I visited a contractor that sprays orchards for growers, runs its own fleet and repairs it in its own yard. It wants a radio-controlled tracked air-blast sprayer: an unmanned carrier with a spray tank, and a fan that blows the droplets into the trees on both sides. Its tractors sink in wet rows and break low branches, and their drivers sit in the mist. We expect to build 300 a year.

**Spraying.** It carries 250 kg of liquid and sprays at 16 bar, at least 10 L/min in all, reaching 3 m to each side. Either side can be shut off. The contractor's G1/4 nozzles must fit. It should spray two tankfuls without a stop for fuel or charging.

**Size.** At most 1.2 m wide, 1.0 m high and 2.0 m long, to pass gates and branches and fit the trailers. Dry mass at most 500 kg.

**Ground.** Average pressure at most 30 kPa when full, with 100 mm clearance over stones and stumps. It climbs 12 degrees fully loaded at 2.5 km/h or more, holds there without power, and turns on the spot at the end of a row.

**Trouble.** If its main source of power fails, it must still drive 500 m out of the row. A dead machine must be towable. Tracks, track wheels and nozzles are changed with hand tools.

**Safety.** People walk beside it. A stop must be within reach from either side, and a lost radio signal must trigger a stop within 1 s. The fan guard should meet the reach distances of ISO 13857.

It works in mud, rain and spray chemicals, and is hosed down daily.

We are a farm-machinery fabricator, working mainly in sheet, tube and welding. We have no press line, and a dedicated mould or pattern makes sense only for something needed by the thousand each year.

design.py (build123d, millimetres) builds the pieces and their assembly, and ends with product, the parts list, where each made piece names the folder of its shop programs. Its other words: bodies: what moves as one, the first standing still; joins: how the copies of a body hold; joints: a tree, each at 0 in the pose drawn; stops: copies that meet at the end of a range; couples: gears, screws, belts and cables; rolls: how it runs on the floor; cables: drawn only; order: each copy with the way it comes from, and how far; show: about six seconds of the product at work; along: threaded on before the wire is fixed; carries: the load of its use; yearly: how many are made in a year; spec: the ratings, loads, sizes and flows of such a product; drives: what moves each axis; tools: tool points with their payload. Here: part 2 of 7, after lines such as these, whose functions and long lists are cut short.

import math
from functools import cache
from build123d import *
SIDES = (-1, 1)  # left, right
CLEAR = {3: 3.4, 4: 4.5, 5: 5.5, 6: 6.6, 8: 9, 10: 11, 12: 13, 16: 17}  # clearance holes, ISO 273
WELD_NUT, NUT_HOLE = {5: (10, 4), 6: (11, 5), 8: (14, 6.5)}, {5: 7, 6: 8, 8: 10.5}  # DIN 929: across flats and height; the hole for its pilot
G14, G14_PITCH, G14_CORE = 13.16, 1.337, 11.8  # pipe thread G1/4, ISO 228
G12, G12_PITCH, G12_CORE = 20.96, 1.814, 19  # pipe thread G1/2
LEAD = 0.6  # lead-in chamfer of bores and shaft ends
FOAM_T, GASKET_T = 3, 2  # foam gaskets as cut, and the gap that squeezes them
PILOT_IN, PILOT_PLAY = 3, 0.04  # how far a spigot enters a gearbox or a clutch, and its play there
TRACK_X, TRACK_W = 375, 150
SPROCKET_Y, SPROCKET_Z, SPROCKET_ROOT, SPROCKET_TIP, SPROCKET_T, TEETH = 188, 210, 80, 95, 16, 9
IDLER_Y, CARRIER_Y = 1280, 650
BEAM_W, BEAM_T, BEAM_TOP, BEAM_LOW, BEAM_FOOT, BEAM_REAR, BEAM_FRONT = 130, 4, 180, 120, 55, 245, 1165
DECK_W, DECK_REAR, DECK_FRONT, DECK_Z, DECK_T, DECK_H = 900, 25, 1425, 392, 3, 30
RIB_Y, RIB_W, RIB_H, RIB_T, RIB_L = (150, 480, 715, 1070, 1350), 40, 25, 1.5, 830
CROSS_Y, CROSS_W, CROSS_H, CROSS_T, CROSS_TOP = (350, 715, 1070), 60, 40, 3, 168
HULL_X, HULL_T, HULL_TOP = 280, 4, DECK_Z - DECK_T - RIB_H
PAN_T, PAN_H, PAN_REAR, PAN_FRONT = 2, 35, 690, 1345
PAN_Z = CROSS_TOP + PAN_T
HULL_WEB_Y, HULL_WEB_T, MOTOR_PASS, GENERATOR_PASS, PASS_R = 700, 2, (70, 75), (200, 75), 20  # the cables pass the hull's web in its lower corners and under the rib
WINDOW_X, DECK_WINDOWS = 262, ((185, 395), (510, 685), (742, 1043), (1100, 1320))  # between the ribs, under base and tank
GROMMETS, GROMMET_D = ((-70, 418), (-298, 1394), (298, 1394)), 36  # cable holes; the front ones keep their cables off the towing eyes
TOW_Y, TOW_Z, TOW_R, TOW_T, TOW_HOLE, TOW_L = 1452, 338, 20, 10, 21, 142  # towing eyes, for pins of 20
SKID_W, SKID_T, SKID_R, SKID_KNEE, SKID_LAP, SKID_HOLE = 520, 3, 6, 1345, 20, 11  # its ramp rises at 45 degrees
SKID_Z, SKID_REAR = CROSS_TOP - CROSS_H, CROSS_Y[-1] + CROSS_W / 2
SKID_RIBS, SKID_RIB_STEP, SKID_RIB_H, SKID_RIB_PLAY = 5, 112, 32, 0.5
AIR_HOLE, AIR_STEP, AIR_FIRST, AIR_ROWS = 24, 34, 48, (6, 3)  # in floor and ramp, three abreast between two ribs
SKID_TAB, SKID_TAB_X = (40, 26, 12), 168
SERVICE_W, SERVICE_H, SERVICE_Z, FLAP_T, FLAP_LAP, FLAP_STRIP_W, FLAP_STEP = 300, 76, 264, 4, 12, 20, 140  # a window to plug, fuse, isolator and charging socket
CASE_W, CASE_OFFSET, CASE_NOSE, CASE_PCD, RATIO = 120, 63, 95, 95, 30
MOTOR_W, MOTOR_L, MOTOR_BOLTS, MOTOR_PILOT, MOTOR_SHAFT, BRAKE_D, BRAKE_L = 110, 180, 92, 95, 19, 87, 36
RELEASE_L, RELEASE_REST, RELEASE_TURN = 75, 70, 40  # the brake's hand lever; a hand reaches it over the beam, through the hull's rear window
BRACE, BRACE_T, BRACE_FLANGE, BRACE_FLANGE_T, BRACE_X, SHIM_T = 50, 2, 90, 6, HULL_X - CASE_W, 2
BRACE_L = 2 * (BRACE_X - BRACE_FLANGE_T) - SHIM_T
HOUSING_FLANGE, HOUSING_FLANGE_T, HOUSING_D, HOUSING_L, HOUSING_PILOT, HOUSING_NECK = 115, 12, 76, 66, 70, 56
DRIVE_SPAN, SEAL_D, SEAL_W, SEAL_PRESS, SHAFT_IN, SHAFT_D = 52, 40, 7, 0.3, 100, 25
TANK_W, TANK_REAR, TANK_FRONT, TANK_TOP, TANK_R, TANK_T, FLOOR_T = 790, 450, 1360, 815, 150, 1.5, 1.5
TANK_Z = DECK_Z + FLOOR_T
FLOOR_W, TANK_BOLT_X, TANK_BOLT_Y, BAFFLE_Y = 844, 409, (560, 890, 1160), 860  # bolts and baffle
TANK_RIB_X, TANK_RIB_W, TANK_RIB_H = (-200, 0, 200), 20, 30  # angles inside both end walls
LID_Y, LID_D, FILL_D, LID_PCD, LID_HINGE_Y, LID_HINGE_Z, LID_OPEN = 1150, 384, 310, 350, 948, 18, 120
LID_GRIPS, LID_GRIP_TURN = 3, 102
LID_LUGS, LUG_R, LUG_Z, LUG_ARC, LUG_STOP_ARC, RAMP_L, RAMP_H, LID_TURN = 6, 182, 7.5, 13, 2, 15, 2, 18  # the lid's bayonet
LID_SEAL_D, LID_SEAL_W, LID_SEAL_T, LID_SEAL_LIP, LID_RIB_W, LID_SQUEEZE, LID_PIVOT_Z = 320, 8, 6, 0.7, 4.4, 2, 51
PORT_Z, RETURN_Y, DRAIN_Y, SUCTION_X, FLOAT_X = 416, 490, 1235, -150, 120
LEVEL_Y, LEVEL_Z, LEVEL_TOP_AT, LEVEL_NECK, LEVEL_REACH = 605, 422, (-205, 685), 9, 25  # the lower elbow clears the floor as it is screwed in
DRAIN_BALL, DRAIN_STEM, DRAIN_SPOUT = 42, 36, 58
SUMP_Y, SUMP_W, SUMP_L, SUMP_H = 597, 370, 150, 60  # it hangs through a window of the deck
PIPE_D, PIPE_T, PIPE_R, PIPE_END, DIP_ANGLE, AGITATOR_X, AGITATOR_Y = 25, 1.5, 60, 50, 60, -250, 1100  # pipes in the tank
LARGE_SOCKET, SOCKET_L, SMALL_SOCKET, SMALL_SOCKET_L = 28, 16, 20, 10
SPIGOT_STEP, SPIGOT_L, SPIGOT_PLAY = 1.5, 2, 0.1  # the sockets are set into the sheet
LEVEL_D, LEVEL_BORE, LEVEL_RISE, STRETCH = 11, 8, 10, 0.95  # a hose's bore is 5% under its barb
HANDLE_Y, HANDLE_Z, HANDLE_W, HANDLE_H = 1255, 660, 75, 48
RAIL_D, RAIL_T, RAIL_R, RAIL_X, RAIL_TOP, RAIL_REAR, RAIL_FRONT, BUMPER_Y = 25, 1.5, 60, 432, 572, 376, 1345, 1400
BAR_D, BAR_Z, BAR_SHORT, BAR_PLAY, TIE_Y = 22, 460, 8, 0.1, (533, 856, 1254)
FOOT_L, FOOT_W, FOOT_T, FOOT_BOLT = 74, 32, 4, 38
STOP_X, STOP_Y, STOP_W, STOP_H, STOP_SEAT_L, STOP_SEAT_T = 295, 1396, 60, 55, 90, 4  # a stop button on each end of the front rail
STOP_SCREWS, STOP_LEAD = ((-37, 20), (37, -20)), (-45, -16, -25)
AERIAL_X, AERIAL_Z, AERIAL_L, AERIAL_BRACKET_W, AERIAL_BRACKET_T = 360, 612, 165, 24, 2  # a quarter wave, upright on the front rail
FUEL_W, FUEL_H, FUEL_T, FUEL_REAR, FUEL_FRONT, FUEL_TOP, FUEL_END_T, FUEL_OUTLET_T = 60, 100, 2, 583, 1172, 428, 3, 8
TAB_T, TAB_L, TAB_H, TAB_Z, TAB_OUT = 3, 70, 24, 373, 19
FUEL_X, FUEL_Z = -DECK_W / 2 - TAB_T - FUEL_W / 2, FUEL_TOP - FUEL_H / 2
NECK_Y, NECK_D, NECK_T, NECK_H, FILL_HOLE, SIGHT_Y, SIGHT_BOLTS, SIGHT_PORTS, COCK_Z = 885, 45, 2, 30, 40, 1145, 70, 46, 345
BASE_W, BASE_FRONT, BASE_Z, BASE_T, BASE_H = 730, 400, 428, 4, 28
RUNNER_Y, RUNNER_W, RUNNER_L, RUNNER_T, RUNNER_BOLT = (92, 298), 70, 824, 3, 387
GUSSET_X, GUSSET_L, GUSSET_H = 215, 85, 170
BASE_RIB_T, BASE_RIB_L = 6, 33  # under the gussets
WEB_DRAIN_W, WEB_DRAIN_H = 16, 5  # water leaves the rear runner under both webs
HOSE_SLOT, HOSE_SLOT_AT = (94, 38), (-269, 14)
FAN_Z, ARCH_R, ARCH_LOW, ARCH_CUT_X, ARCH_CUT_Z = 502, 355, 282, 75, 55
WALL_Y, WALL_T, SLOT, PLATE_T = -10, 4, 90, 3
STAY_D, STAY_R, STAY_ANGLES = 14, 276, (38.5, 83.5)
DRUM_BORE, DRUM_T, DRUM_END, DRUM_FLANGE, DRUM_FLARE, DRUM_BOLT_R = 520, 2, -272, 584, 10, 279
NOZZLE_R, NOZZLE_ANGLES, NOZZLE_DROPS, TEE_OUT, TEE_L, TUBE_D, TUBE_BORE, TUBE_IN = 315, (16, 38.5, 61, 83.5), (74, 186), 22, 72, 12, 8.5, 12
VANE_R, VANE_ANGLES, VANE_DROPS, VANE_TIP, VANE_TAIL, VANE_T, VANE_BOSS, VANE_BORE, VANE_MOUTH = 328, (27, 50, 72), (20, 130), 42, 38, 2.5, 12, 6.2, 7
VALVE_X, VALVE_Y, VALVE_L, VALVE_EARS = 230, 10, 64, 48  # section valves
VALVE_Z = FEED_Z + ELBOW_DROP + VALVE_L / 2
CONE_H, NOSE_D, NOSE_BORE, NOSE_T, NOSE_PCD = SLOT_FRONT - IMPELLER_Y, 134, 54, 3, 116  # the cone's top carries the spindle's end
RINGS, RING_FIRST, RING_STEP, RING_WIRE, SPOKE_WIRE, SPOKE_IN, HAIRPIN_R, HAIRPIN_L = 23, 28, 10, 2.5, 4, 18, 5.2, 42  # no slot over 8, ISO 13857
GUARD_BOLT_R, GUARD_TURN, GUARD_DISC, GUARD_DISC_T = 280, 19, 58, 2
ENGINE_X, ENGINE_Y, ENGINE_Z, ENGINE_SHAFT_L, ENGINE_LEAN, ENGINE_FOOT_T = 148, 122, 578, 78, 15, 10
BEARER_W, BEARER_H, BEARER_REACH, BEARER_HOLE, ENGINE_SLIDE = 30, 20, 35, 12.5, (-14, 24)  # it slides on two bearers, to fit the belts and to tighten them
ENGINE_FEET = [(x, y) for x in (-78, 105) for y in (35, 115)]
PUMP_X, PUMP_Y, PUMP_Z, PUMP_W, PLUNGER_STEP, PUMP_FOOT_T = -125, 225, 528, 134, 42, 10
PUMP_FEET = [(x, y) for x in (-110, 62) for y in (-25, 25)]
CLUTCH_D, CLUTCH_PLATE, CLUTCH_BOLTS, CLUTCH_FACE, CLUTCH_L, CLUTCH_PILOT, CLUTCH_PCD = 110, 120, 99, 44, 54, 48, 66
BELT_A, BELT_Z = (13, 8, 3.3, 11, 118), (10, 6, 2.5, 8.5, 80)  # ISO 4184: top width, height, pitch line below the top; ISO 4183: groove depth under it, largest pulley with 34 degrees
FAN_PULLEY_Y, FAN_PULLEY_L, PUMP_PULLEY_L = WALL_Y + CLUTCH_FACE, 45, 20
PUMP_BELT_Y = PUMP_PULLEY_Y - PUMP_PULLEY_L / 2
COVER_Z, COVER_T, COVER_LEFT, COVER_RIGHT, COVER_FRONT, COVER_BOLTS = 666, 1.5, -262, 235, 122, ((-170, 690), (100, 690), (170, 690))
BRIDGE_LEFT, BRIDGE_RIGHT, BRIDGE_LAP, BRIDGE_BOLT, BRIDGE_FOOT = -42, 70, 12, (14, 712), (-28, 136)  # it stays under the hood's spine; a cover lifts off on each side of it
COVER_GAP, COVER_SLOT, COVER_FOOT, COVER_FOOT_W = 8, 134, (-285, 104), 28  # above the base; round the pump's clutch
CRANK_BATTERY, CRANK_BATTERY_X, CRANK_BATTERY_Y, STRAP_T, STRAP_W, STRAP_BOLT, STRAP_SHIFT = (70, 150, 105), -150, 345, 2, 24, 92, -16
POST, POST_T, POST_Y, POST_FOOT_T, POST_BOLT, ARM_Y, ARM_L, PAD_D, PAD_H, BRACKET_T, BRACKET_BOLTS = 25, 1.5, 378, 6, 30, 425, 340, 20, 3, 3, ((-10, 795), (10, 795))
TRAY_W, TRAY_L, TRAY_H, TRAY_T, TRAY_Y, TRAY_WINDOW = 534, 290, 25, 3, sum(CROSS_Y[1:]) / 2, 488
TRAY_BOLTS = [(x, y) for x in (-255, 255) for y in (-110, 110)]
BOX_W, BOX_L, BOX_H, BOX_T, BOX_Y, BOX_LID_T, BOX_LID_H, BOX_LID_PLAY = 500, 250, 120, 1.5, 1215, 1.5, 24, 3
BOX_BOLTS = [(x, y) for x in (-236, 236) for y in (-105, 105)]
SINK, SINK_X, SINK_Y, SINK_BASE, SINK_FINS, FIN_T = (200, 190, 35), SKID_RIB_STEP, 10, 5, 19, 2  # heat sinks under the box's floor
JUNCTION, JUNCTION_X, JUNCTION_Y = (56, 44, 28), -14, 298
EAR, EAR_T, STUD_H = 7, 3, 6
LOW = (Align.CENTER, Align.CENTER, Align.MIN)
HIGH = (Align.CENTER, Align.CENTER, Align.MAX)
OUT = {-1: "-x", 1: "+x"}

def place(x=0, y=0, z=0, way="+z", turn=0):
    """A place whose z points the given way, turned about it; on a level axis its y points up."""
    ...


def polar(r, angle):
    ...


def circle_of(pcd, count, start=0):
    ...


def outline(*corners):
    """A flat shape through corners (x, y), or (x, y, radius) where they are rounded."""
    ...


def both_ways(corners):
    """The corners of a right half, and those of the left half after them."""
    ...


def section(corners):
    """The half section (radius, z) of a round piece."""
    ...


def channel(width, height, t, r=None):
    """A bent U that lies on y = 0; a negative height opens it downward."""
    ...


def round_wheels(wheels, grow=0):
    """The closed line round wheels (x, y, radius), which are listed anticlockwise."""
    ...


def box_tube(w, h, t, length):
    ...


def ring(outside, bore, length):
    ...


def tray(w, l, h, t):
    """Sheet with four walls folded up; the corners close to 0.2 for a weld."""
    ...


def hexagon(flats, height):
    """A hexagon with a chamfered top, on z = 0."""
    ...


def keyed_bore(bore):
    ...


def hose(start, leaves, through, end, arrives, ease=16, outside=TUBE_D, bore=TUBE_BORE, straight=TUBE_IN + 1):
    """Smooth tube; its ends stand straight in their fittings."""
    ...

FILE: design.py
def make_brace_tube():
    """It joins both gearboxes, so that the tracks' pull does not bend the hull plates."""
    return box_tube(BRACE, BRACE, BRACE_T, BRACE_L)


def make_brace_flange(t=BRACE_FLANGE_T):
    with BuildPart() as flange:
        with BuildSketch():
            RectangleRounded(BRACE_FLANGE, BRACE_FLANGE, 11)
            Circle(BRACE / 2 - 5, mode=Mode.SUBTRACT)
            with Locations(*circle_of(CASE_PCD, 4, 45)):
                Circle(CLEAR[8] / 2, mode=Mode.SUBTRACT)
        extrude(amount=t)
    return flange.part


def make_brace_shim():
    """It is picked from 1 to 3 thick, to fill what the welded hull leaves beside the brace."""
    return make_brace_flange(SHIM_T)


MOTOR_CORNERS = [(s * MOTOR_BOLTS / 2, k * MOTOR_BOLTS / 2) for s in SIDES for k in SIDES]


def make_gearbox_case():
    """Its output lies along x; the input points forward, above it."""
    with BuildPart() as case:
        with BuildSketch(Plane.YZ):
            add(outline((-68, -66, 26), (68, -66, 26), (68, 100, 8), (-68, 100, 8)))
        extrude(amount=CASE_W / 2 - 18, both=True)
        with Locations(place(way="+x")):
            Cylinder(58, CASE_W)
            Cylinder(48.2, 28, mode=Mode.SUBTRACT)
            Cylinder(20.1, CASE_W, mode=Mode.SUBTRACT)
        with Locations(place(0, 0, CASE_OFFSET, "+y")):
            with Locations((0, 0, 60)):
                Cylinder(34, CASE_NOSE - 60, align=LOW)
            with Locations((0, 0, CASE_NOSE - 5)):
                Box(MOTOR_W, MOTOR_W, 10)
            with Locations(*[(x, y, CASE_NOSE) for x, y in MOTOR_CORNERS]):
                Cylinder(4, 10, align=HIGH, mode=Mode.SUBTRACT)
            with Locations((0, 0, CASE_NOSE)):
                Cylinder(14.6, CASE_NOSE + 40, align=HIGH, mode=Mode.SUBTRACT)
                Cylinder(MOTOR_PILOT / 2 + 0.05, 3.5, align=HIGH, mode=Mode.SUBTRACT)
            with Locations((0, 0, CASE_NOSE - 52)):
                Cylinder(24.1, 16.2, mode=Mode.SUBTRACT)
        for s in SIDES:
            with Locations(*[place(s * CASE_W / 2, y, z, OUT[s]) for y, z in circle_of(CASE_PCD, 4, 45)]):
                Cylinder(4, 17, align=HIGH, mode=Mode.SUBTRACT)
            with Locations(place(s * CASE_W / 2, way=OUT[s])):
                Cylinder((HOUSING_PILOT + PILOT_PLAY) / 2, PILOT_IN + 0.5, align=HIGH, mode=Mode.SUBTRACT)
    return case.part


def make_gearbox_wheel():
    with BuildPart() as wheel:
        Cylinder(20, CASE_W - 6)
        Cylinder(48, 27.6)
        extrude(keyed_bore(SHAFT_D), CASE_W, both=True, mode=Mode.SUBTRACT)
        with Locations(place(z=CASE_W / 2 - 3), place(z=3 - CASE_W / 2, way="-z")):
            Cone(SHAFT_D / 2, SHAFT_D / 2 + 1, 1, align=HIGH, mode=Mode.SUBTRACT)
    return wheel.part


def make_gearbox_pinion():
    """It ends in a coupling sleeve for the motor's flatted shaft."""
    with BuildPart() as pinion:
        with Locations((0, 0, -4)):
            Cylinder(14.5, CASE_NOSE + 35.8, align=HIGH)
        with Locations((0, 0, -52)):
            Cylinder(24, 16)
        with BuildSketch():
            Circle(MOTOR_SHAFT / 2 + 0.02)
            Rectangle(MOTOR_SHAFT + 1, MOTOR_SHAFT - 3 + 0.04, mode=Mode.INTERSECT)
        extrude(amount=-42, mode=Mode.SUBTRACT)
    return pinion.part


def make_motor_stator():
    """Housing, winding, Hall sensors and plug; z runs from the flange to the brake."""
    with BuildPart() as motor:
        with BuildSketch():
            RectangleRounded(MOTOR_W, MOTOR_W, 8)
            with Locations(*MOTOR_CORNERS):
                Circle(CLEAR[8] / 2, mode=Mode.SUBTRACT)
        extrude(amount=12)
        Cylinder(MOTOR_PILOT / 2, 3, align=HIGH)
        with BuildSketch():
            RegularPolygon(MOTOR_W / 2 - 1, 8, major_radius=False, rotation=22.5)
        extrude(amount=MOTOR_L)
        with Locations((0, MOTOR_W / 2, MOTOR_L - 35)):
            Box(44, 44, 44)
        with Locations((0, 0, 20)):
            Cylinder(30.5, MOTOR_L - 45, align=LOW, mode=Mode.SUBTRACT)
        Hole(MOTOR_SHAFT / 2 + 0.05)
    return motor.part


def make_motor_rotor():
    with BuildPart() as rotor:
        with BuildSketch():
            Circle(MOTOR_SHAFT / 2)
            Rectangle(MOTOR_SHAFT + 1, MOTOR_SHAFT - 3, mode=Mode.INTERSECT)
        extrude(amount=-40)
        Cylinder(MOTOR_SHAFT / 2, MOTOR_L + 12, align=LOW)
        with Locations((0, 0, 20.2)):
            Cylinder(30, MOTOR_L - 45.4, align=LOW)
        with Locations((0, 0, MOTOR_L + 0.3)):
            Cylinder(32, 7, align=LOW)  # brake disc
    return rotor.part


def make_motor_brake():
    with BuildPart() as brake:
        revolve(section([(33, 0), (BRAKE_D / 2, 0), (BRAKE_D / 2, BRAKE_L - 2), (BRAKE_D / 2 - 2, BRAKE_L), (6.05, BRAKE_L), (6.05, BRAKE_L - 9.95), (7.55, BRAKE_L - 9.95), (7.55, BRAKE_L - 14.05), (0, BRAKE_L - 14.05),
                         (0, 14), (11, 14), (11, 7.6), (33, 7.6)]), Axis.Z)
    return brake.part


def make_brake_lever():
    """Its cam lifts the brake's armature and rests past centre, so that the machine can be towed; the arm points to -y."""
    with BuildPart() as lever:
        revolve(section([(0, -14), (7.5, -14), (7.5, -10), (6, -10), (6, 2), (0, 2)]), Axis.Z)
        with BuildSketch(Plane.XY.offset(2)):
            add(outline(*both_ways([(11, 11, 9), (6, -RELEASE_L, 5)])))
        extrude(amount=6)
    return lever.part


# Hull and deck

RAIL_FEET = [*[place(s * RAIL_X, y, DECK_Z, turn=-90) for s in SIDES for y in (RAIL_REAR, RAIL_FRONT)], *[place(s * RAIL_X, BUMPER_Y, DECK_Z, turn=90 + 90 * s) for s in SIDES]]
RAIL_BOLTS = [tuple((foot * Pos(FOOT_BOLT, 0, 0)).position)[:2] for foot in RAIL_FEET]
RAIL_POSTS = [tuple(foot.position)[:2] for foot in RAIL_FEET]
TANK_BOLTS = [(s * TANK_BOLT_X, y) for s in SIDES for y in TANK_BOLT_Y]
BASE_BOLTS = [(s * RUNNER_BOLT, y) for y in RUNNER_Y for s in SIDES]
FUEL_BOLTS = (FUEL_REAR - FUEL_OUTLET_T - TAB_OUT, FUEL_FRONT + FUEL_END_T + TAB_OUT)
SKID_RIB_X = [(k - (SKID_RIBS - 1) / 2) * SKID_RIB_STEP for k in range(SKID_RIBS)]
SKID_BOLTS = [*(place(x, DECK_FRONT + SKID_T, TAB_Z, "+y") for x in SKID_RIB_X[::2]), *(place(s * SKID_TAB_X, SKID_REAR + SKID_TAB[1] / 2, SKID_Z - SKID_T, "-z") for s in SIDES)]  # in the deck's lip, in the tabs
RAMP_TOP = SKID_Z + DECK_FRONT - SKID_KNEE
FLAP_Z = SERVICE_Z + SERVICE_H / 2 + FLAP_LAP + FLAP_STRIP_W / 2
FLAP_BOLTS = [(k * FLAP_STEP, 0) for k in (-1, 0, 1)]


def make_deck():
    with BuildPart() as deck:
        with Locations(place(0, (DECK_REAR + DECK_FRONT) / 2, 0, "-z")):
            add(tray(DECK_W, DECK_FRONT - DECK_REAR, DECK_H, DECK_T))
        with BuildSketch():
            with Locations(*RAIL_BOLTS, *RAIL_POSTS, *TANK_BOLTS, *BASE_BOLTS):
                Circle(CLEAR[8] / 2)
            for rear, front in DECK_WINDOWS:
                with Locations((0, (rear + front) / 2)):
                    RectangleRounded(2 * WINDOW_X, front - rear, 15)
            with Locations(*GROMMETS):
                Circle(GROMMET_D / 2)
        extrude(amount=-DECK_T, mode=Mode.SUBTRACT)
        with Locations(*[place(-DECK_W / 2, y, TAB_Z - DECK_Z, "-x") for y in FUEL_BOLTS]):
            Cylinder(CLEAR[6] / 2, DECK_T, align=HIGH, mode=Mode.SUBTRACT)
        with Locations(*[Pos(0, -SKID_T, -DECK_Z) * at for at in SKID_BOLTS[:3]]):
            Cylinder(NUT_HOLE[8] / 2, DECK_T, align=HIGH, mode=Mode.SUBTRACT)
    return deck.part


def make_deck_rib():
    return box_tube(RIB_W, RIB_H, RIB_T, RIB_L)


def make_cross_tube():
    return box_tube(CROSS_W, CROSS_H, CROSS_T, 2 * TRACK_X - BEAM_W)


def make_hull_plate():
    rear, front, low = SPROCKET_Y - 75, RIB_Y[-1] + 30, SPROCKET_Z - 70
    with BuildPart() as plate:
        with BuildSketch():
            add(outline((rear, HULL_TOP), (rear, low, 35), (SPROCKET_Y + 60, low, 30), (CROSS_Y[0] - 50, CROSS_TOP, 30), (IDLER_Y - 110, CROSS_TOP, 30), (IDLER_Y - 60, 285, 30), (front, 320, 10), (front, HULL_TOP)))
            with Locations((SPROCKET_Y, SPROCKET_Z)):
                Circle(HOUSING_PILOT / 2 + 0.2, mode=Mode.SUBTRACT)
                with Locations(*circle_of(CASE_PCD, 4, 45)):
                    Circle(CLEAR[8] / 2, mode=Mode.SUBTRACT)
            with Locations((545, 270), (895, 270)):
                RectangleRounded(280, 124, 25, mode=Mode.SUBTRACT)
        extrude(amount=HULL_T)
    return plate.part


def make_hull_web():
    # It stands across the hull, between the middle cross tube and the rib over it, and takes the deck's side loads off the hull plates
    with BuildPart() as web:
        with BuildSketch():
            add(outline(*both_ways([(HULL_X, PAN_Z), (HULL_X, HULL_TOP)])))
            with Locations(*[(s * HULL_X, PAN_Z) for s in SIDES]):
                RectangleRounded(2 * MOTOR_PASS[0], 2 * MOTOR_PASS[1], PASS_R, mode=Mode.SUBTRACT)
            with Locations((0, HULL_TOP)):
                RectangleRounded(GENERATOR_PASS[0], 2 * GENERATOR_PASS[1], PASS_R, mode=Mode.SUBTRACT)
        extrude(amount=HULL_WEB_T)
    return web.part


def make_towing_eye():
    """One leg of a V-shaped towing bar is pinned to it; its origin lies in the hole."""
    rib, rise = RIB_Y[-1] + RIB_W / 2 - TOW_Y, HULL_TOP - TOW_Z
    with BuildPart() as eye:
        with BuildSketch():
            add(outline((-TOW_L, -TOW_R), (TOW_R, -TOW_R, TOW_R - 2), (TOW_R, TOW_R, TOW_R - 2), (rib + 10, TOW_R), (rib, rise), (-TOW_L, rise)))
            Circle(TOW_HOLE / 2, mode=Mode.SUBTRACT)
        extrude(amount=TOW_T)
    return eye.part


def make_belly_pan():
    with BuildPart() as pan:
        extrude(place(0, PAN_REAR, 0, "+y") * channel(2 * HULL_X, PAN_H, PAN_T), PAN_FRONT - PAN_REAR)
        with BuildSketch():
            with Locations(*[(s * SINK_X, BOX_Y + SINK_Y) for s in SIDES]):
                RectangleRounded(SINK[0] + 6, SINK[1] + 6, 5)
            with Locations((0, TRAY_Y)):
                RectangleRounded(TRAY_WINDOW, TRAY_L, 8)  # the battery pack passes
            with Locations(*[(x, BOX_Y + y) for x, y in BOX_BOLTS]):
                Circle(CLEAR[5] / 2)
            with Locations(*[(x, TRAY_Y + y) for x, y in TRAY_BOLTS]):
                Circle(NUT_HOLE[8] / 2)
        extrude(amount=PAN_T, mode=Mode.SUBTRACT)
    return pan.part


def make_skid_plate():
    """It rides up over stones and stumps, and lets air through to the heat sinks."""
    t, lean, rear, top = SKID_T, SKID_T * math.tan(math.radians(22.5)), SKID_REAR - SKID_LAP, DECK_Z - 4
    bays = [((a + b) / 2, 0) for a, b in zip(SKID_RIB_X, SKID_RIB_X[1:])]
    floor = Pos(0, SKID_REAR + AIR_FIRST + (AIR_ROWS[0] - 1) * AIR_STEP / 2, SKID_Z)
    ramp = Pos(0, (SKID_KNEE + DECK_FRONT) / 2, (SKID_Z + RAMP_TOP) / 2) * Rot(45, 0, 0)
    with BuildPart() as plate:
        with BuildSketch(Plane.YZ):
            add(outline((rear, SKID_Z), (rear, SKID_Z - t), (SKID_KNEE + lean, SKID_Z - t, SKID_R + t), (DECK_FRONT + t, RAMP_TOP - lean, SKID_R + t), (DECK_FRONT + t, top),
                        (DECK_FRONT, top), (DECK_FRONT, RAMP_TOP, SKID_R), (SKID_KNEE, SKID_Z, SKID_R)))
        extrude(amount=SKID_W / 2, both=True)
        for face, rows in zip((floor, ramp), AIR_ROWS):
            with BuildSketch(Plane(face)):
                with Locations(*bays):
                    with GridLocations(AIR_STEP, AIR_STEP, 3, rows):
                        Circle(AIR_HOLE / 2)
            extrude(amount=-t, mode=Mode.SUBTRACT)
        with BuildSketch(Plane(place(0, DECK_FRONT, FLAP_Z, "+y"))):
            with Locations((0, SERVICE_Z - FLAP_Z)):
                RectangleRounded(SERVICE_W, SERVICE_H, 12)
            with Locations(*FLAP_BOLTS):
                Circle(CLEAR[6] / 2)
        extrude(amount=t, mode=Mode.SUBTRACT)
        with Locations(*SKID_BOLTS):
            Cylinder(SKID_HOLE / 2, t, align=HIGH, mode=Mode.SUBTRACT)
    return plate.part


def make_skid_rib():
    """It stands between the heat sinks' fins; a blow from the front drives its end against the cross tube."""
    rear, top, nose = SKID_REAR + SKID_RIB_PLAY, SKID_Z + SKID_RIB_H, RAMP_TOP + 10
    with BuildPart() as rib:
        extrude(outline((rear, SKID_Z), (SKID_KNEE, SKID_Z, SKID_R), (DECK_FRONT, RAMP_TOP, SKID_R), (DECK_FRONT, nose), (SKID_KNEE + nose - top, nose, 8), (SKID_KNEE, top, 8), (rear, top)), SKID_T)
    return rib.part


def make_skid_tab():
    with BuildPart() as tab:
        with BuildSketch():
            RectangleRounded(*SKID_TAB[:2], 3)
            Circle(4, mode=Mode.SUBTRACT)
        extrude(amount=SKID_TAB[2])
    return tab.part


def hanging(height, t):
    """A piece of the flap's width that hangs from its three bolts."""
    with BuildPart() as part:
        with BuildSketch():
            with Locations((0, (FLAP_STRIP_W - height) / 2)):
                RectangleRounded(SERVICE_W + 2 * FLAP_LAP, height, 4)
            with Locations(*FLAP_BOLTS):
                Circle(CLEAR[6] / 2, mode=Mode.SUBTRACT)
        extrude(amount=t)
    return part.part


def make_service_flap():
    """Brush presses it onto the skid plate all round the window; a hand lifts it."""
    return hanging(SERVICE_H + 2 * FLAP_LAP + FLAP_STRIP_W, FLAP_T)


def make_flap_strip():
    return hanging(FLAP_STRIP_W, SKID_T)


def make_cable_clip(bore, reach):
    """A strip that is bent shut round a cable along z; its foot lies at +x."""
    with BuildPart() as clip:
        with BuildSketch():
            Circle(bore / 2 + 1.2)
            Rectangle(reach, 2.4, align=(Align.MIN, Align.CENTER))
            with Locations((reach, 0)):
                Rectangle(1.2, 8, align=(Align.MAX, Align.CENTER))
            Circle(bore / 2, mode=Mode.SUBTRACT)
        extrude(amount=6, both=True)
    return clip.part


# Tank; its pieces have their origin on the floor plate's top

TANK_H = TANK_TOP - TANK_Z
LID_SCREWS = circle_of(LID_PCD, 6)
LARGE_SOCKETS = [  # return, drain, suction, level switch, sump plug, agitator
    place(-TANK_W / 2, RETURN_Y, PORT_Z, "-x"), place(-TANK_W / 2, DRAIN_Y, PORT_Z, "-x"), place(SUCTION_X, TANK_REAR + TANK_T, PORT_Z, "-y"), place(FLOAT_X, TANK_REAR + TANK_T, PORT_Z, "-y"),
    place(0, SUMP_Y, DECK_Z - SUMP_H, "-z"), place(AGITATOR_X + PIPE_R + PIPE_END + SPIGOT_L, AGITATOR_Y, PORT_Z, "+x"),
]
SMALL_SOCKETS = [place(-TANK_W / 2, LEVEL_Y, LEVEL_Z, "-x"), place(*LEVEL_TOP_AT, TANK_TOP)]
AGITATOR_IN, AGITATOR_RUN = AGITATOR_X + TANK_W / 2 - SPIGOT_L, AGITATOR_Y - RETURN_Y
LUG_ANGLES = [360 * (k + 0.5) / LID_LUGS - LUG_ARC / 2 for k in range(LID_LUGS)]


def make_tank_shell():
    with BuildPart() as shell:
        extrude(place(0, TANK_REAR, TANK_H, "+y") * channel(TANK_W, -TANK_H, TANK_T, TANK_R), TANK_FRONT - TANK_REAR)
        with BuildSketch(Plane.XY.offset(TANK_H)):
            with Locations((0, LID_Y)):
                Circle(FILL_D / 2)
                with Locations(*LID_SCREWS):
                    Circle(CLEAR[5] / 2)
        extrude(amount=-TANK_T, mode=Mode.SUBTRACT)
        for sockets, outside in ((LARGE_SOCKETS[:2], LARGE_SOCKET), (SMALL_SOCKETS, SMALL_SOCKET)):
            with Locations(*[Pos(0, 0, -TANK_Z) * at for at in sockets]):
                Cylinder(outside / 2 - SPIGOT_STEP + SPIGOT_PLAY, TANK_T, align=HIGH, mode=Mode.SUBTRACT)
    return shell.part


def tank_section():
    return outline(*both_ways([(TANK_W / 2 - TANK_T - 0.2, 0), (TANK_W / 2 - TANK_T - 0.2, TANK_H - TANK_T - 0.2, TANK_R - 0.2)]))


def make_tank_front():
    with BuildPart() as wall:
        extrude(tank_section(), TANK_T)
    return wall.part


def make_tank_back():
    with BuildPart() as wall:
        with BuildSketch():
            add(tank_section())
            with Locations(*[(x, PORT_Z - TANK_Z) for x in (SUCTION_X, FLOAT_X)]):
                Circle(LARGE_SOCKET / 2 - SPIGOT_STEP + SPIGOT_PLAY, mode=Mode.SUBTRACT)
        extrude(amount=TANK_T)
    return wall.part


def make_tank_baffle():
    with BuildPart() as baffle:
        with BuildSketch():
            add(tank_section())
            with Locations((0, TANK_H / 2)):
                with GridLocations(240, 0, 3, 1):
                    RectangleRounded(180, 260, 60, mode=Mode.SUBTRACT)
            with Locations((-TANK_W / 2 + 70, 0), (TANK_W / 2 - 70, 0), (0, TANK_H)):
                Circle(35, mode=Mode.SUBTRACT)  # liquid and air pass
            with Locations((-AGITATOR_X, 0)):
                SlotCenterToCenter(2 * (PORT_Z - TANK_Z), PIPE_D + 0.2, rotation=90, mode=Mode.SUBTRACT)
        extrude(amount=TANK_T)
    return baffle.part


def make_tank_floor():
    edge, step = TANK_W / 2 + 6, RAIL_FRONT - FOOT_L
    with BuildPart() as floor:
        with BuildSketch():
            add(outline(*both_ways([(FLOOR_W / 2, TANK_REAR - 6, 5), (FLOOR_W / 2, step - 15), (edge, step), (edge, TANK_FRONT + 6, 5)])))
            with Locations(*TANK_BOLTS):
                Circle(CLEAR[8] / 2, mode=Mode.SUBTRACT)
            with Locations((0, SUMP_Y)):
                RectangleRounded(SUMP_W - 4 * TANK_T, SUMP_L - 4 * TANK_T, 3, mode=Mode.SUBTRACT)
        extrude(amount=FLOOR_T)
    return floor.part


def make_tank_sump():
    """A trough across the tank, under the floor's opening."""
    with BuildPart() as sump:
        extrude(Plane.YZ * channel(SUMP_L, SUMP_H, TANK_T), SUMP_W / 2 - TANK_T, both=True)
        Hole(LARGE_SOCKET / 2 - SPIGOT_STEP + SPIGOT_PLAY)
    return sump.part


def make_sump_end():
    with BuildPart() as end:
        extrude(outline(*both_ways([(SUMP_L / 2, 0, 2 * TANK_T), (SUMP_L / 2, SUMP_H)])), TANK_T, dir=(0, 0, 1))
    return end.part


def make_tank_rib():
    """An angle that stands along y, with its flange on the wall at z = 0."""
    t = TANK_T
    with BuildPart() as rib:
        extrude(Plane.XZ * outline((0, 0, 2 * t), (TANK_RIB_W, 0), (TANK_RIB_W, t), (t, t, t), (t, TANK_RIB_H), (0, TANK_RIB_H)), TANK_H - 2 * t, dir=(0, 1, 0))
    return rib.part


def make_pipe(*corners):
    """It leaves the origin along x, and is bent in the plane z = 0."""
    with BuildPart() as pipe:
        with BuildLine() as line:
            FilletPolyline((0, 0), *corners, radius=PIPE_R)
        with BuildSketch(Plane.YZ):
            Circle(PIPE_D / 2)
            Circle(PIPE_D / 2 - PIPE_T, mode=Mode.SUBTRACT)
        sweep(path=line.wire())
    return pipe.part


def make_dip_pipe():
    """From the suction socket to the bottom of the sump."""
    leg = PIPE_END + PIPE_R * math.tan(math.radians(DIP_ANGLE / 2))
    return make_pipe((leg, 0), Vector(leg, 0) + Vector(polar(leg, DIP_ANGLE)))


def make_agitator_pipe():
    """It takes the pump's surplus forward through the baffle, to the agitator under the filler."""
    return make_pipe((AGITATOR_IN, 0), (AGITATOR_IN, AGITATOR_RUN), (AGITATOR_IN + PIPE_R + PIPE_END, AGITATOR_RUN))


def make_agitator():
    """A 4 mm jet that draws liquid along with it through a venturi."""
    with BuildPart() as agitator:
        Cylinder(G12 / 2, 11, align=HIGH)
        add(hexagon(26, 8))
        Cone(10, 4, 30, align=LOW)
        revolve(section([(13, 32), (16, 32), (10, 55), (15, 110), (13, 110), (8, 55)]), Axis.Z)
        with PolarLocations(13.5, 2):
            Box(3, 4, 36, align=LOW)
        with Locations((0, 0, -11)):
            Cone(8, 2, 37, align=LOW, mode=Mode.SUBTRACT)
        Hole(2)
    return agitator.part


def make_socket(outside, thread, length):
    with BuildPart() as socket:
        spigot = outside / 2 - SPIGOT_STEP
        revolve(section([(thread / 2, -SPIGOT_L), (spigot - 0.3, -SPIGOT_L), (spigot, 0.3 - SPIGOT_L), (spigot, 0), (outside / 2, 0), (outside / 2, length - LEAD), (outside / 2 - LEAD, length), (thread / 2, length)]), Axis.Z)
    return socket.part


def make_lid_gasket():
    with BuildPart() as gasket:
        with BuildSketch():
            Circle(LID_D / 2 - 1)
            with Locations((0, LID_HINGE_Y - LID_Y - 4)):
                RectangleRounded(126, 46, 4)  # under the hinge's foot
            Circle(FILL_D / 2, mode=Mode.SUBTRACT)
            with Locations(*LID_SCREWS):
                Circle(2.6, mode=Mode.SUBTRACT)
        extrude(amount=FOAM_T)
    return gasket.part


def sector(corners, arc):
    """A part of a ring, anticlockwise from the x axis."""
    with BuildPart() as part:
        revolve(section(corners), Axis.Z, arc)
    return part.part

def lid_stop():
    return sector([(LUG_R, 4), (LID_D / 2 - 3, 4), (LID_D / 2 - 3, 10), (LUG_R, 10)], LUG_STOP_ARC)


def lid_lug():
    """A ramp at its open end draws the cover's hook down; a stop closes the other end."""
    rim = LID_D / 2 - 3
    with BuildPart() as lug:
        add(sector([(LUG_R, LUG_Z), (rim, LUG_Z), (rim, 10), (LUG_R, 10)], LUG_ARC))
        extrude(Rot(0, 0, LUG_ARC) * (Plane.YZ.offset(LUG_R) * outline((-RAMP_L, LUG_Z), (0, LUG_Z), (0, LUG_Z + RAMP_H))), 12, both=True, mode=Mode.SUBTRACT)
        with Locations(Rot(0, 0, -LUG_STOP_ARC)):
            add(lid_stop())
    return lug.part


def lid_hook():
    toe = LID_D / 2 - 4.5
    with BuildPart() as hook:
        add(sector([(LUG_R - 4, 15), (LUG_R - 4, LUG_Z - 3), (toe, LUG_Z - 3), (toe, LUG_Z), (LUG_R - 0.5, LUG_Z), (LUG_R - 0.5, 15)], LUG_ARC))
        extrude(Plane.YZ.offset(LUG_R - 1.2) * outline((0, LUG_Z - RAMP_H), (RAMP_L, LUG_Z), (0, LUG_Z)), 8, dir=(1, 0, 0), mode=Mode.SUBTRACT)
    return hook.part


def make_lid_seal():
    return ring(LID_SEAL_D + LID_SEAL_W, LID_SEAL_D - LID_SEAL_W, LID_SEAL_T)


def make_lid_ring():
    """With the bayonet's lugs, a groove whose lips keep the seal, the hinge's middle knuckle, and a foot on which the opened arm stops."""
    hinge, mouth = LID_HINGE_Y - LID_Y, LID_SEAL_W - 2 * LID_SEAL_LIP
    with BuildPart() as part:
        revolve(section([(FILL_D / 2 - 10, -12), (FILL_D / 2 - 0.5, -12), (FILL_D / 2 - 0.5, 0), (LID_D / 2, 0), (LID_D / 2, 10), (LID_D / 2 - 4, 10), (LID_D / 2 - 4, 4), (FILL_D / 2 - 4, 4), (FILL_D / 2 - 4, -8), (FILL_D / 2 - 10, -8)]), Axis.Z)
        with Locations(*[Rot(0, 0, angle) for angle in LUG_ANGLES]):
            add(lid_lug())
        with Locations(Rot(0, 0, LUG_ANGLES[2] + LUG_ARC + LID_TURN)):
            add(lid_stop())
        with Locations((0, 0, 4)):
            add(ring(LID_SEAL_D + LID_SEAL_W + 4, LID_SEAL_D - LID_SEAL_W - 4, LID_SEAL_T + 1))
            add([make_lid_seal(), ring(LID_SEAL_D + mouth, LID_SEAL_D - mouth, LID_SEAL_T + 1)], mode=Mode.SUBTRACT)
        with Locations((0, hinge - 4, 0)):
            Box(128, 48, 4, align=LOW)
        with BuildSketch(Plane.YZ):
            add(outline((hinge - 12, 0), (hinge + 11, 0), (hinge + 11, LID_HINGE_Z + 10, 9), (hinge - 10, LID_HINGE_Z + 10, 9)))
        extrude(amount=30, both=True)
        with Locations(place(0, hinge, LID_HINGE_Z, "+x")):
            Cylinder(2.96, 60, mode=Mode.SUBTRACT)  # the pin's knurl bites in here; the knurl is not drawn
        with Locations(*LID_SCREWS):
            Hole(CLEAR[5] / 2)
    return part.part


def make_lid_pin():
    with BuildPart() as pin:
        Cylinder(3, 118)
        chamfer(pin.edges().filter_by(GeomType.CIRCLE), LEAD)
    return pin.part


def make_lid_cover():
    """A low dome with three arched grips. It turns on its arm; its hooks go under the ring's lugs, and press a rib into the seal."""
    press = 4 + LID_SEAL_T - LID_SQUEEZE
    with BuildPart() as cover:
        revolve(section([(0, 27), (45, 27), (LID_D / 2 - 14, 19, 40), (LID_D / 2 - 3, 15), (LID_D / 2 - 2, 10), (LID_D / 2 - 10, 10), (LID_D / 2 - 15, 15), (45, 23), (0, 23)]), Axis.Z)
        with Locations((0, 0, press)):
            add(ring(LID_SEAL_D + LID_RIB_W, LID_SEAL_D - LID_RIB_W, 18 - press))
        with Locations(*[Rot(0, 0, angle) for angle in LUG_ANGLES]):
            add(lid_hook())
        for k in range(LID_GRIPS):
            with BuildSketch(Plane(Rot(0, 0, LID_GRIP_TURN + 360 * k / LID_GRIPS) * place(way="-y"))):
                add(outline((45, 25), (168, 17.5), (160, 45, 18), (95, 45, 90)))
            extrude(amount=11, both=True)
        revolve(section([(0, 25), (26, 25), (26, 45.8), (4.6, 45.8), (4.6, LID_PIVOT_Z), (3, LID_PIVOT_Z), (3, LID_PIVOT_Z - 19), (0, LID_PIVOT_Z - 19)]), Axis.Z)
    return cover.part


def make_lid_arm():
    hinge = LID_HINGE_Y - LID_Y
    heel = Pos(hinge, LID_HINGE_Z) * Rot(0, 0, -LID_OPEN) * outline((0, 0), (-10, 4 - LID_HINGE_Z), (-16, 4 - LID_HINGE_Z), (-9, 4))
    with BuildPart() as arm:
        with BuildSketch(Plane.YZ):
            add(outline((hinge - 2, LID_HINGE_Z + 11), (hinge + 8, LID_HINGE_Z + 3), (hinge + 30, 27), (-70, 46, 200), (34, 46), (34, 56, 5), (-70, 60, 220), (hinge + 30, 38)))
            with Locations((hinge, LID_HINGE_Z)):
                Circle(11.5)
                Circle(3.1, mode=Mode.SUBTRACT)
            add(heel)
            with Locations((hinge, LID_HINGE_Z)):
                Circle(3.1, mode=Mode.SUBTRACT)
        extrude(amount=60, both=True)
        extrude(outline(*both_ways([(30.3, hinge + 16), (30.3, hinge - 30), (59, hinge - 30), (59, hinge + 25, 20), (33, hinge + 65, 40), (33, 34, 14)][::-1])), 70, dir=(0, 0, 1), mode=Mode.INTERSECT)
        with Locations((0, 0, LID_PIVOT_Z + 9.8)):
            CounterBoreHole(4.8, 6.5, 10)
    return arm.part


def make_fill_basket():
    r = FILL_D / 2
    with BuildPart() as basket:
        revolve(section([(0, -170), (r - 30, -170), (r - 11, 0), (r - 5, 0), (r - 5, 3), (r - 13, 3), (r - 32, -168), (0, -168)]), Axis.Z)
        with Locations((0, 0, -169)):
            with GridLocations(0, 14, 1, 13):
                Box(150, 2, 4, mode=Mode.SUBTRACT)
    return basket.part


def make_handle_clip():
    with BuildPart() as clip:
        Box(HANDLE_W - 16, 20, 1.5, align=LOW)
        with Locations(place(z=6, way="+x")):
            Cylinder(5, HANDLE_W - 8)
            Cylinder(2.7, HANDLE_W, mode=Mode.SUBTRACT)
    return clip.part


def make_handle_loop():
    with BuildPart() as loop:
        with BuildLine() as wire:
            FilletPolyline((0, 0, 6), (HANDLE_W / 2 + 4, 0, 6), (HANDLE_W / 2 + 4, -HANDLE_H, 6), (-HANDLE_W / 2 - 4, -HANDLE_H, 6), (-HANDLE_W / 2 - 4, 0, 6), (-1, 0, 6), radius=7)
        with BuildSketch(Plane.YZ):
            with Locations((0, 6)):
                Circle(2.5)
        sweep(path=wire.wire())
    return loop.part


# Fittings; a thread points to -z


def make_elbow(thread, length, barb, rise, neck=16, reach=36):
    """The barb points to +y."""
    with BuildPart() as elbow:
        Cylinder(thread / 2, length, align=HIGH)
        add(hexagon(thread + 3, 6))
        with Locations((0, 0, rise)):
            Cylinder(barb / 2 + 2, rise, align=HIGH)
            Sphere(barb / 2 + 2.5)
        with Locations(place(z=rise, way="+y")):
            Cylinder(barb / 2 + 2, neck, align=LOW)
            Cylinder(barb / 2, reach, align=LOW)
            Cylinder(barb / 2 - 1.5, reach, align=LOW, mode=Mode.SUBTRACT)
        with Locations((0, 0, rise + 2)):
            Cylinder(barb / 2 - 1.2, rise + 13, align=HIGH, mode=Mode.SUBTRACT)
    return elbow.part


def make_level_elbow():
    # Its wing shuts the gauge off; it is drawn open, as one piece
    with BuildPart() as elbow:
        add(make_elbow(G14, 8, LEVEL_BORE, LEVEL_RISE, LEVEL_NECK, LEVEL_REACH))
        with Locations((0, 0, LEVEL_RISE + 4)):
            add(hexagon(10, 5))
        with BuildSketch(Plane.XY.offset(LEVEL_RISE + 9)):
            with Locations((8, 0)):
                SlotOverall(24, 7)
        extrude(amount=3)
    return elbow.part


LEVEL_ELBOWS = [at * place(z=SMALL_SOCKET_L, turn=turn) for at, turn in zip(SMALL_SOCKETS, (0, 102))]


def make_level_tube():
    """Clear; it climbs the tank's side and follows its shoulder."""
    ends = [(at * Pos(0, LEVEL_NECK, LEVEL_RISE)).position for at in LEVEL_ELBOWS]
    ways = [Plane(at).y_dir for at in LEVEL_ELBOWS]
    x, shoulder = -TANK_W / 2 - LEVEL_D, TANK_TOP - TANK_R
    through = [(x, LEVEL_Y + 15, BAR_Z + 90), (x, LEVEL_Y + 15, shoulder + 62), (x + 90, LEVEL_Y + 50, TANK_TOP + 12)]
    return hose(ends[0], ways[0], through, ends[1], -ways[1], 22, LEVEL_D, LEVEL_BORE * STRETCH, 22)


def make_cock_body(thread, bore):
    """A small ball valve with a compression end for 12 mm tube; the stem points to +y."""
    with BuildPart() as body:
        Cylinder(thread / 2, 10, align=HIGH)
        add(hexagon(thread + 4, 7))
        Cylinder(thread / 2 + 1.5, 26, align=LOW)
        Cylinder(7.5, 32, align=LOW)
        with Locations((0, 0, 30)):
            add(hexagon(17, 12))
        with Locations(place(z=16, way="+y")):
            Cylinder(7.2, max(thread / 2 + 5, 13.2), align=LOW)
            Cylinder(bore / 2 + 1.55, bore + 3, mode=Mode.SUBTRACT)
            Cylinder(3.05, 30, align=LOW, mode=Mode.SUBTRACT)
        Hole(bore / 2)
        with Locations((0, 0, 42)):
            Cylinder(TUBE_D / 2, TUBE_IN, align=HIGH, mode=Mode.SUBTRACT)
    return body.part


def make_drain_cock():
    """A bib cock; the stem points to +y, the spout to -y."""
    with BuildPart() as body:
        Cylinder(G12 / 2, 10, align=HIGH)
        add(hexagon(25, 7))
        revolve(section([(0, 0), (9, 0), (9, DRAIN_BALL - 16), (12, DRAIN_BALL - 11), (12, DRAIN_BALL + 9), (7, DRAIN_SPOUT), (0, DRAIN_SPOUT)]), Axis.Z)
        with Locations(place(z=DRAIN_SPOUT, way="-y")):
            Sphere(8.5)
            Cylinder(7.5, 22, align=LOW)
            Cylinder(5, 22, align=LOW, mode=Mode.SUBTRACT)
        with Locations(place(z=DRAIN_BALL, way="+y")):
            Cylinder(7.2, DRAIN_STEM - 0.3, align=LOW)
            Cylinder(6.05, 12, mode=Mode.SUBTRACT)
            Cylinder(3.05, DRAIN_STEM, align=LOW, mode=Mode.SUBTRACT)
        with Locations((0, 0, DRAIN_SPOUT)):
            Cylinder(4.5, DRAIN_SPOUT + 10, align=HIGH, mode=Mode.SUBTRACT)
    return body.part


def make_cock_lever(thread, bore, top=13.5):
    """With its ball, drawn as a plug; open when the lever lies along y."""
    with BuildPart() as lever:
        Cylinder(bore / 2 + 1.5, bore + 2.9)
        Cylinder(3, top, align=LOW)
        with BuildSketch(Plane.XY.offset(top)):
            add(outline(*both_ways([(7, 7, 5), (4, -1.6 * thread, 3)])))
        extrude(amount=6)
        with Locations(place(way="+y")):
            Cylinder(bore / 2, 2 * bore, mode=Mode.SUBTRACT)
    return lever.part


def make_suction_filter():
    """Strainer with a shut-off plunger; its barb points to -x, well to the +y side of the thread."""
    with BuildPart() as body:
        Cylinder(G12 / 2, 11, align=HIGH)
        add(hexagon(24, 6))
        with Locations(place(0, -16, 17, "+y")):
            Cylinder(15, 100, align=LOW)
            with Locations((0, 0, 100)):
                add(hexagon(28, 10))
            with Locations((0, 0, 3)):
                Cylinder(11, 94, align=LOW, mode=Mode.SUBTRACT)
        with Locations(place(-13, 66, 17, "-x")):
            Cylinder(10, 11, align=LOW)
            Cylinder(8, 31, align=LOW)
            Cylinder(6.5, 31, align=LOW, mode=Mode.SUBTRACT)
            Cylinder(6.5, 10, mode=Mode.SUBTRACT)
        with Locations((0, 0, 15)):
            Cylinder(7, 26, align=HIGH, mode=Mode.SUBTRACT)
    return body.part


def make_sump_plug():
    with BuildPart() as plug:
        Cylinder(G12 / 2, 14, align=HIGH)
        Cylinder(13, 4, align=LOW)
        add(hexagon(19, 12))
    return plug.part


def make_level_switch():
    with BuildPart() as switch:
        Cylinder(G12 / 2, 11, align=HIGH)
        Cylinder(8, 70, align=HIGH)
        add(hexagon(24, 8))
    return switch.part


# Rails; a hoop's origin lies on its first foot


def make_hoop(span):
    rise = RAIL_TOP - DECK_Z - FOOT_T
    with BuildPart() as hoop:
        with BuildLine() as line:
            FilletPolyline((0, 0, 0), (0, 0, rise), (span, 0, rise), (span, 0, 0), radius=RAIL_R)
        with BuildSketch():
            Circle(RAIL_D / 2)
            Circle(RAIL_D / 2 - RAIL_T, mode=Mode.SUBTRACT)
        sweep(path=line.wire())
    return hoop.part


def make_bar(span):
    """The lower rail, notched to fit the posts."""
    with BuildPart() as bar:
        with Locations(place(span / 2, way="+x")):
            Cylinder(BAR_D / 2, span - 2 * BAR_SHORT)
            Cylinder(BAR_D / 2 - RAIL_T, span, mode=Mode.SUBTRACT)
        with Locations((0, 0), (span, 0)):
            Hole(RAIL_D / 2 + BAR_PLAY)
    return bar.part


def make_rail_foot():
    with BuildPart() as foot:
        with BuildSketch():
            with Locations((FOOT_L / 2 - 18, 0)):
                RectangleRounded(FOOT_L, FOOT_W, 4)
            with Locations((FOOT_BOLT, 0)):
                SlotOverall(15, CLEAR[8], mode=Mode.SUBTRACT)
            Circle(NUT_HOLE[8] / 2, mode=Mode.SUBTRACT)  # a second bolt goes up into a nut inside the post
        extrude(amount=FOOT_T)
    return foot.part


LOOM_D, LOOM_DROP = 9, 16  # the loom hangs under the left bar


def make_cable_tie(upper, lower, apart):
    """Round two things of these diameters."""
    wheels = [(0, 0, upper / 2), (0, -apart, lower / 2)]
    with BuildPart() as tie:
        extrude(Face(round_wheels(wheels, 1.2)), 2.4, both=True)
        extrude(Face(round_wheels(wheels)), 2.4, both=True, mode=Mode.SUBTRACT)
    return tie.part


def make_stop_seat():
    with BuildPart() as seat:
        with BuildSketch():
            RectangleRounded(STOP_SEAT_L, STOP_W, 5)
            with Locations(*STOP_SCREWS):
                Circle(2, mode=Mode.SUBTRACT)
        extrude(amount=STOP_SEAT_T)
    return seat.part


def make_aerial_bracket():
    """Its origin lies under the aerial; its leg is welded to the front of the rail."""
    t, back, front, low = AERIAL_BRACKET_T, -AERIAL_BRACKET_W / 2, RAIL_D / 2, RAIL_TOP - AERIAL_Z - 8
    with BuildPart() as bracket:
        extrude(Plane.YZ * outline((back, 0), (back, -t), (front, -t, t), (front, low), (front + t, low), (front + t, 0, 2 * t)), AERIAL_BRACKET_W / 2, both=True)
        Hole(4.2)
    return bracket.part


# Fuel box; z runs forward from its rear end, y up


def make_fuel_box():
    with BuildPart() as box:
        add(box_tube(FUEL_W, FUEL_H, FUEL_T, FUEL_FRONT - FUEL_REAR))
        with Locations(place(0, FUEL_H / 2, NECK_Y - FUEL_REAR, "+y")):
            Cylinder(FILL_HOLE / 2, 2 * FUEL_T, align=HIGH, mode=Mode.SUBTRACT)
        for rise, d in ((-SIGHT_BOLTS / 2, NUT_HOLE[5]), (SIGHT_BOLTS / 2, NUT_HOLE[5]), (-SIGHT_PORTS / 2, 4), (SIGHT_PORTS / 2, 4)):
            with Locations(place(FUEL_W / 2, rise, SIGHT_Y - FUEL_REAR, "+x")):
                Cylinder(d / 2, 2 * FUEL_T, align=HIGH, mode=Mode.SUBTRACT)
    return box.part


def make_fuel_end(outlet):
    with BuildPart() as end:
        with BuildSketch():
            RectangleRounded(FUEL_W - 1, FUEL_H - 1, 2 * FUEL_T)
            if outlet:
                with Locations((0, COCK_Z - FUEL_Z)):
                    Circle(5, mode=Mode.SUBTRACT)
        extrude(amount=FUEL_OUTLET_T if outlet else FUEL_END_T)
    return end.part


def make_fuel_tab():
    with BuildPart() as tab:
        with BuildSketch():
            with Locations((TAB_L / 2 - TAB_H / 2, 0)):
                RectangleRounded(TAB_L, TAB_H, 5)
            Circle(CLEAR[6] / 2, mode=Mode.SUBTRACT)
        extrude(amount=TAB_T)
    return tab.part


def make_filler_neck():
    return ring(NECK_D, NECK_D - 2 * NECK_T, NECK_H)


def make_fuel_cap():
    """Its rubber plug is squeezed into the neck's bore."""
    plug = NECK_D / 2 - NECK_T + 0.5
    with BuildPart() as cap:
        revolve(section([(0, 12), (22, 12), (30, 8), (31, -14), (NECK_D / 2 + 2, -14), (NECK_D / 2 + 2, 0), (plug, 0), (plug, -12), (plug - 1.5, -14), (0, -14)]), Axis.Z)
        with PolarLocations(35, 10):
            Hole(6.5)
    return cap.part


def make_sight_gauge():
    with BuildPart() as gauge:
        with BuildSketch():
            RectangleRounded(24, SIGHT_BOLTS + 20, 4)
        extrude(amount=14)
        with Locations((0, 0, 14)):
            Box(9, SIGHT_BOLTS - 22, 3, mode=Mode.SUBTRACT)
        with Locations((0, 0, 7)):
            Box(6, SIGHT_BOLTS - 18, 5, mode=Mode.SUBTRACT)
        with GridLocations(0, SIGHT_PORTS, 1, 2):
            Cylinder(2, 12, mode=Mode.SUBTRACT)
        with GridLocations(0, SIGHT_BOLTS, 1, 2):
            Hole(CLEAR[5] / 2)
    return gauge.part


def make_fuel_cock():
    with BuildPart() as cock:
        Cylinder(5, 7, align=HIGH)
        add(hexagon(15, 7))
        Cylinder(6.5, 34, align=LOW)
        Cylinder(3.2, 48, align=LOW)
        with Locations(place(z=20, way="-x")):
            Cylinder(9, 24)
            with Locations((0, 5, 14)):
                Box(5, 26, 5)
        Hole(2)
    return cock.part


# Machinery base; its origin lies on its top, at the hood's rear wall

FEET_X, FEET_Y = (sorted({foot[k] for foot in ENGINE_FEET}) for k in (0, 1))
BEARER_CLAMPS = FEET_X[0] - BEARER_REACH, FEET_X[1]
MOUNTS = [(ENGINE_X + x, ENGINE_Y + y) for x in BEARER_CLAMPS for y in FEET_Y]
PUMP_BOLTS = [(PUMP_X + x, PUMP_Y + y) for x, y in PUMP_FEET]
POST_BOLTS = [(s * POST_BOLT, POST_Y) for s in SIDES]
JUNCTION_SCREWS = [(JUNCTION_X, JUNCTION_Y + k * (JUNCTION[1] / 2 + EAR)) for k in SIDES]
STRAP_BOLTS = [(CRANK_BATTERY_X + s * STRAP_BOLT, CRANK_BATTERY_Y - STRAP_SHIFT) for s in SIDES]


def make_base():
    with BuildPart() as base:
        extrude(place(0, WALL_Y, 0, "+y") * channel(BASE_W, -BASE_H, BASE_T), BASE_FRONT - WALL_Y)
        with BuildSketch():
            with Locations(*[(s * BASE_W / 2, y) for s in SIDES for y in RUNNER_Y]):
                Rectangle(24, RUNNER_W + 0.4)  # the runners pass, and the sides are welded to them
            with Locations(*[(x + sum(ENGINE_SLIDE) / 2, y) for x, y in MOUNTS]):
                RectangleRounded(ENGINE_SLIDE[1] - ENGINE_SLIDE[0] + CLEAR[8], CLEAR[8], 1)
            with Locations(*PUMP_BOLTS):
                Circle(NUT_HOLE[8] / 2)
            with Locations(*POST_BOLTS, *STRAP_BOLTS, COVER_FOOT, BRIDGE_FOOT):
                Circle(NUT_HOLE[6] / 2)
            with Locations(*JUNCTION_SCREWS):
                Circle(2)
            with Locations((PUMP_X, PUMP_BELT_Y - BELT_Z[0] / 2)):
                RectangleRounded(174, PUMP_PULLEY_L + BELT_Z[0] + 12, 6)  # for the pump's pulley; its belt comes off behind it
            add(outline((-330, 132, 3), (-245, 132, 8), (-245, 176, 10), (-280, 152, 40)))  # the pump's glands drip through here
            with Locations(HOSE_SLOT_AT):
                SlotOverall(*HOSE_SLOT)
        extrude(amount=-BASE_H, mode=Mode.SUBTRACT)
    return base.part


def make_edge_trim():
    """It lines the slot that the pressure hoses pass."""
    length, width = HOSE_SLOT
    with BuildPart() as trim:
        for grow, low, high in ((0, -BASE_T, 0), (6, 0, 1.5), (6, -BASE_T - 1.5, -BASE_T)):
            with BuildSketch(Plane.XY.offset(low)):
                SlotOverall(length + grow, width + grow)
                SlotOverall(length - 3, width - 3, mode=Mode.SUBTRACT)
            extrude(amount=high - low)
    return trim.part


def make_runner():
    high = BASE_Z - BASE_T - DECK_Z
    with BuildPart() as runner:
        extrude(Plane.YZ * channel(RUNNER_W, high, RUNNER_T), RUNNER_L / 2, both=True)
        extrude(Plane.XZ * outline(*both_ways([(RUNNER_L / 2, 0), (RUNNER_L / 2, high, 18)])), RUNNER_W, both=True, mode=Mode.INTERSECT)
        with BuildSketch():
            with GridLocations(2 * RUNNER_BOLT, 0, 2, 1):
                SlotOverall(22, CLEAR[8])
        extrude(amount=RUNNER_T, mode=Mode.SUBTRACT)
    return runner.part


def make_gusset():
    with BuildPart() as gusset:
        extrude(outline((10, 0), (GUSSET_L, 0), (GUSSET_L, 12), (12, GUSSET_H), (0, GUSSET_H), (0, 10)), BASE_T)
    return gusset.part


def make_base_rib():
    """It takes a gusset's load to the rear runner; its origin lies where runner and base meet."""
    low = DECK_Z - BASE_Z + BASE_T + RUNNER_T
    with BuildPart() as rib:
        extrude(outline((0, 0), (-BASE_RIB_L, 0), (-BASE_RIB_L, -8), (-10, low), (0, low)), BASE_RIB_T)
    return rib.part


def make_runner_web():
    """It continues the rib inside the runner, and shuts the way to the pump's pulley."""
    half, low, corner = RUNNER_W / 2 - RUNNER_T - 0.2, DECK_Z - BASE_Z + BASE_T + RUNNER_T, RUNNER_T + 1
    with BuildPart() as web:
        extrude(outline(*both_ways([(WEB_DRAIN_W / 2, low + WEB_DRAIN_H, 2), (WEB_DRAIN_W / 2, low), (half - corner, low), (half, low + corner), (half, 0)])), BASE_RIB_T)
    return web.part


# Fan housing; origin on the fan's axis, z to the rear, y up


def spots(radius, angles, drops):
    """Places along the arch, from the top down, left side first: x, y and the angle that points outward."""
    return [(s * x, y, 90 - s * a) for s in SIDES for x, y, a in [*((*polar(radius, 90 - a), a) for a in angles), *((radius, -drop, 90) for drop in drops)]]


NOZZLES = spots(NOZZLE_R, NOZZLE_ANGLES, NOZZLE_DROPS)
VANES = [(0, VANE_R, 90), *spots(VANE_R, VANE_ANGLES, VANE_DROPS)]
STAYS = spots(STAY_R, STAY_ANGLES, ())
DRUM_BOLTS = circle_of(2 * DRUM_BOLT_R, 6)
NOSE_BOLTS = circle_of(NOSE_PCD, 4, 45)
CLUTCH_CORNERS = [(s * CLUTCH_BOLTS / 2, k * CLUTCH_BOLTS / 2) for s in SIDES for k in SIDES]
VALVE_SCREWS = [(s * VALVE_X + k * VALVE_EARS / 2, VALVE_Z - FAN_Z) for s in SIDES for k in SIDES]
WALL_BOLTS = [*CLUTCH_CORNERS, *((x, z - FAN_Z) for x, z in (*BRACKET_BOLTS, *COVER_BOLTS, BRIDGE_BOLT))]
GUARD_BOLTS = [tuple((Rot(0, 0, GUARD_TURN + 60 * k) * Pos(GUARD_BOLT_R, HAIRPIN_R)).position)[:2] for k in range(6)]
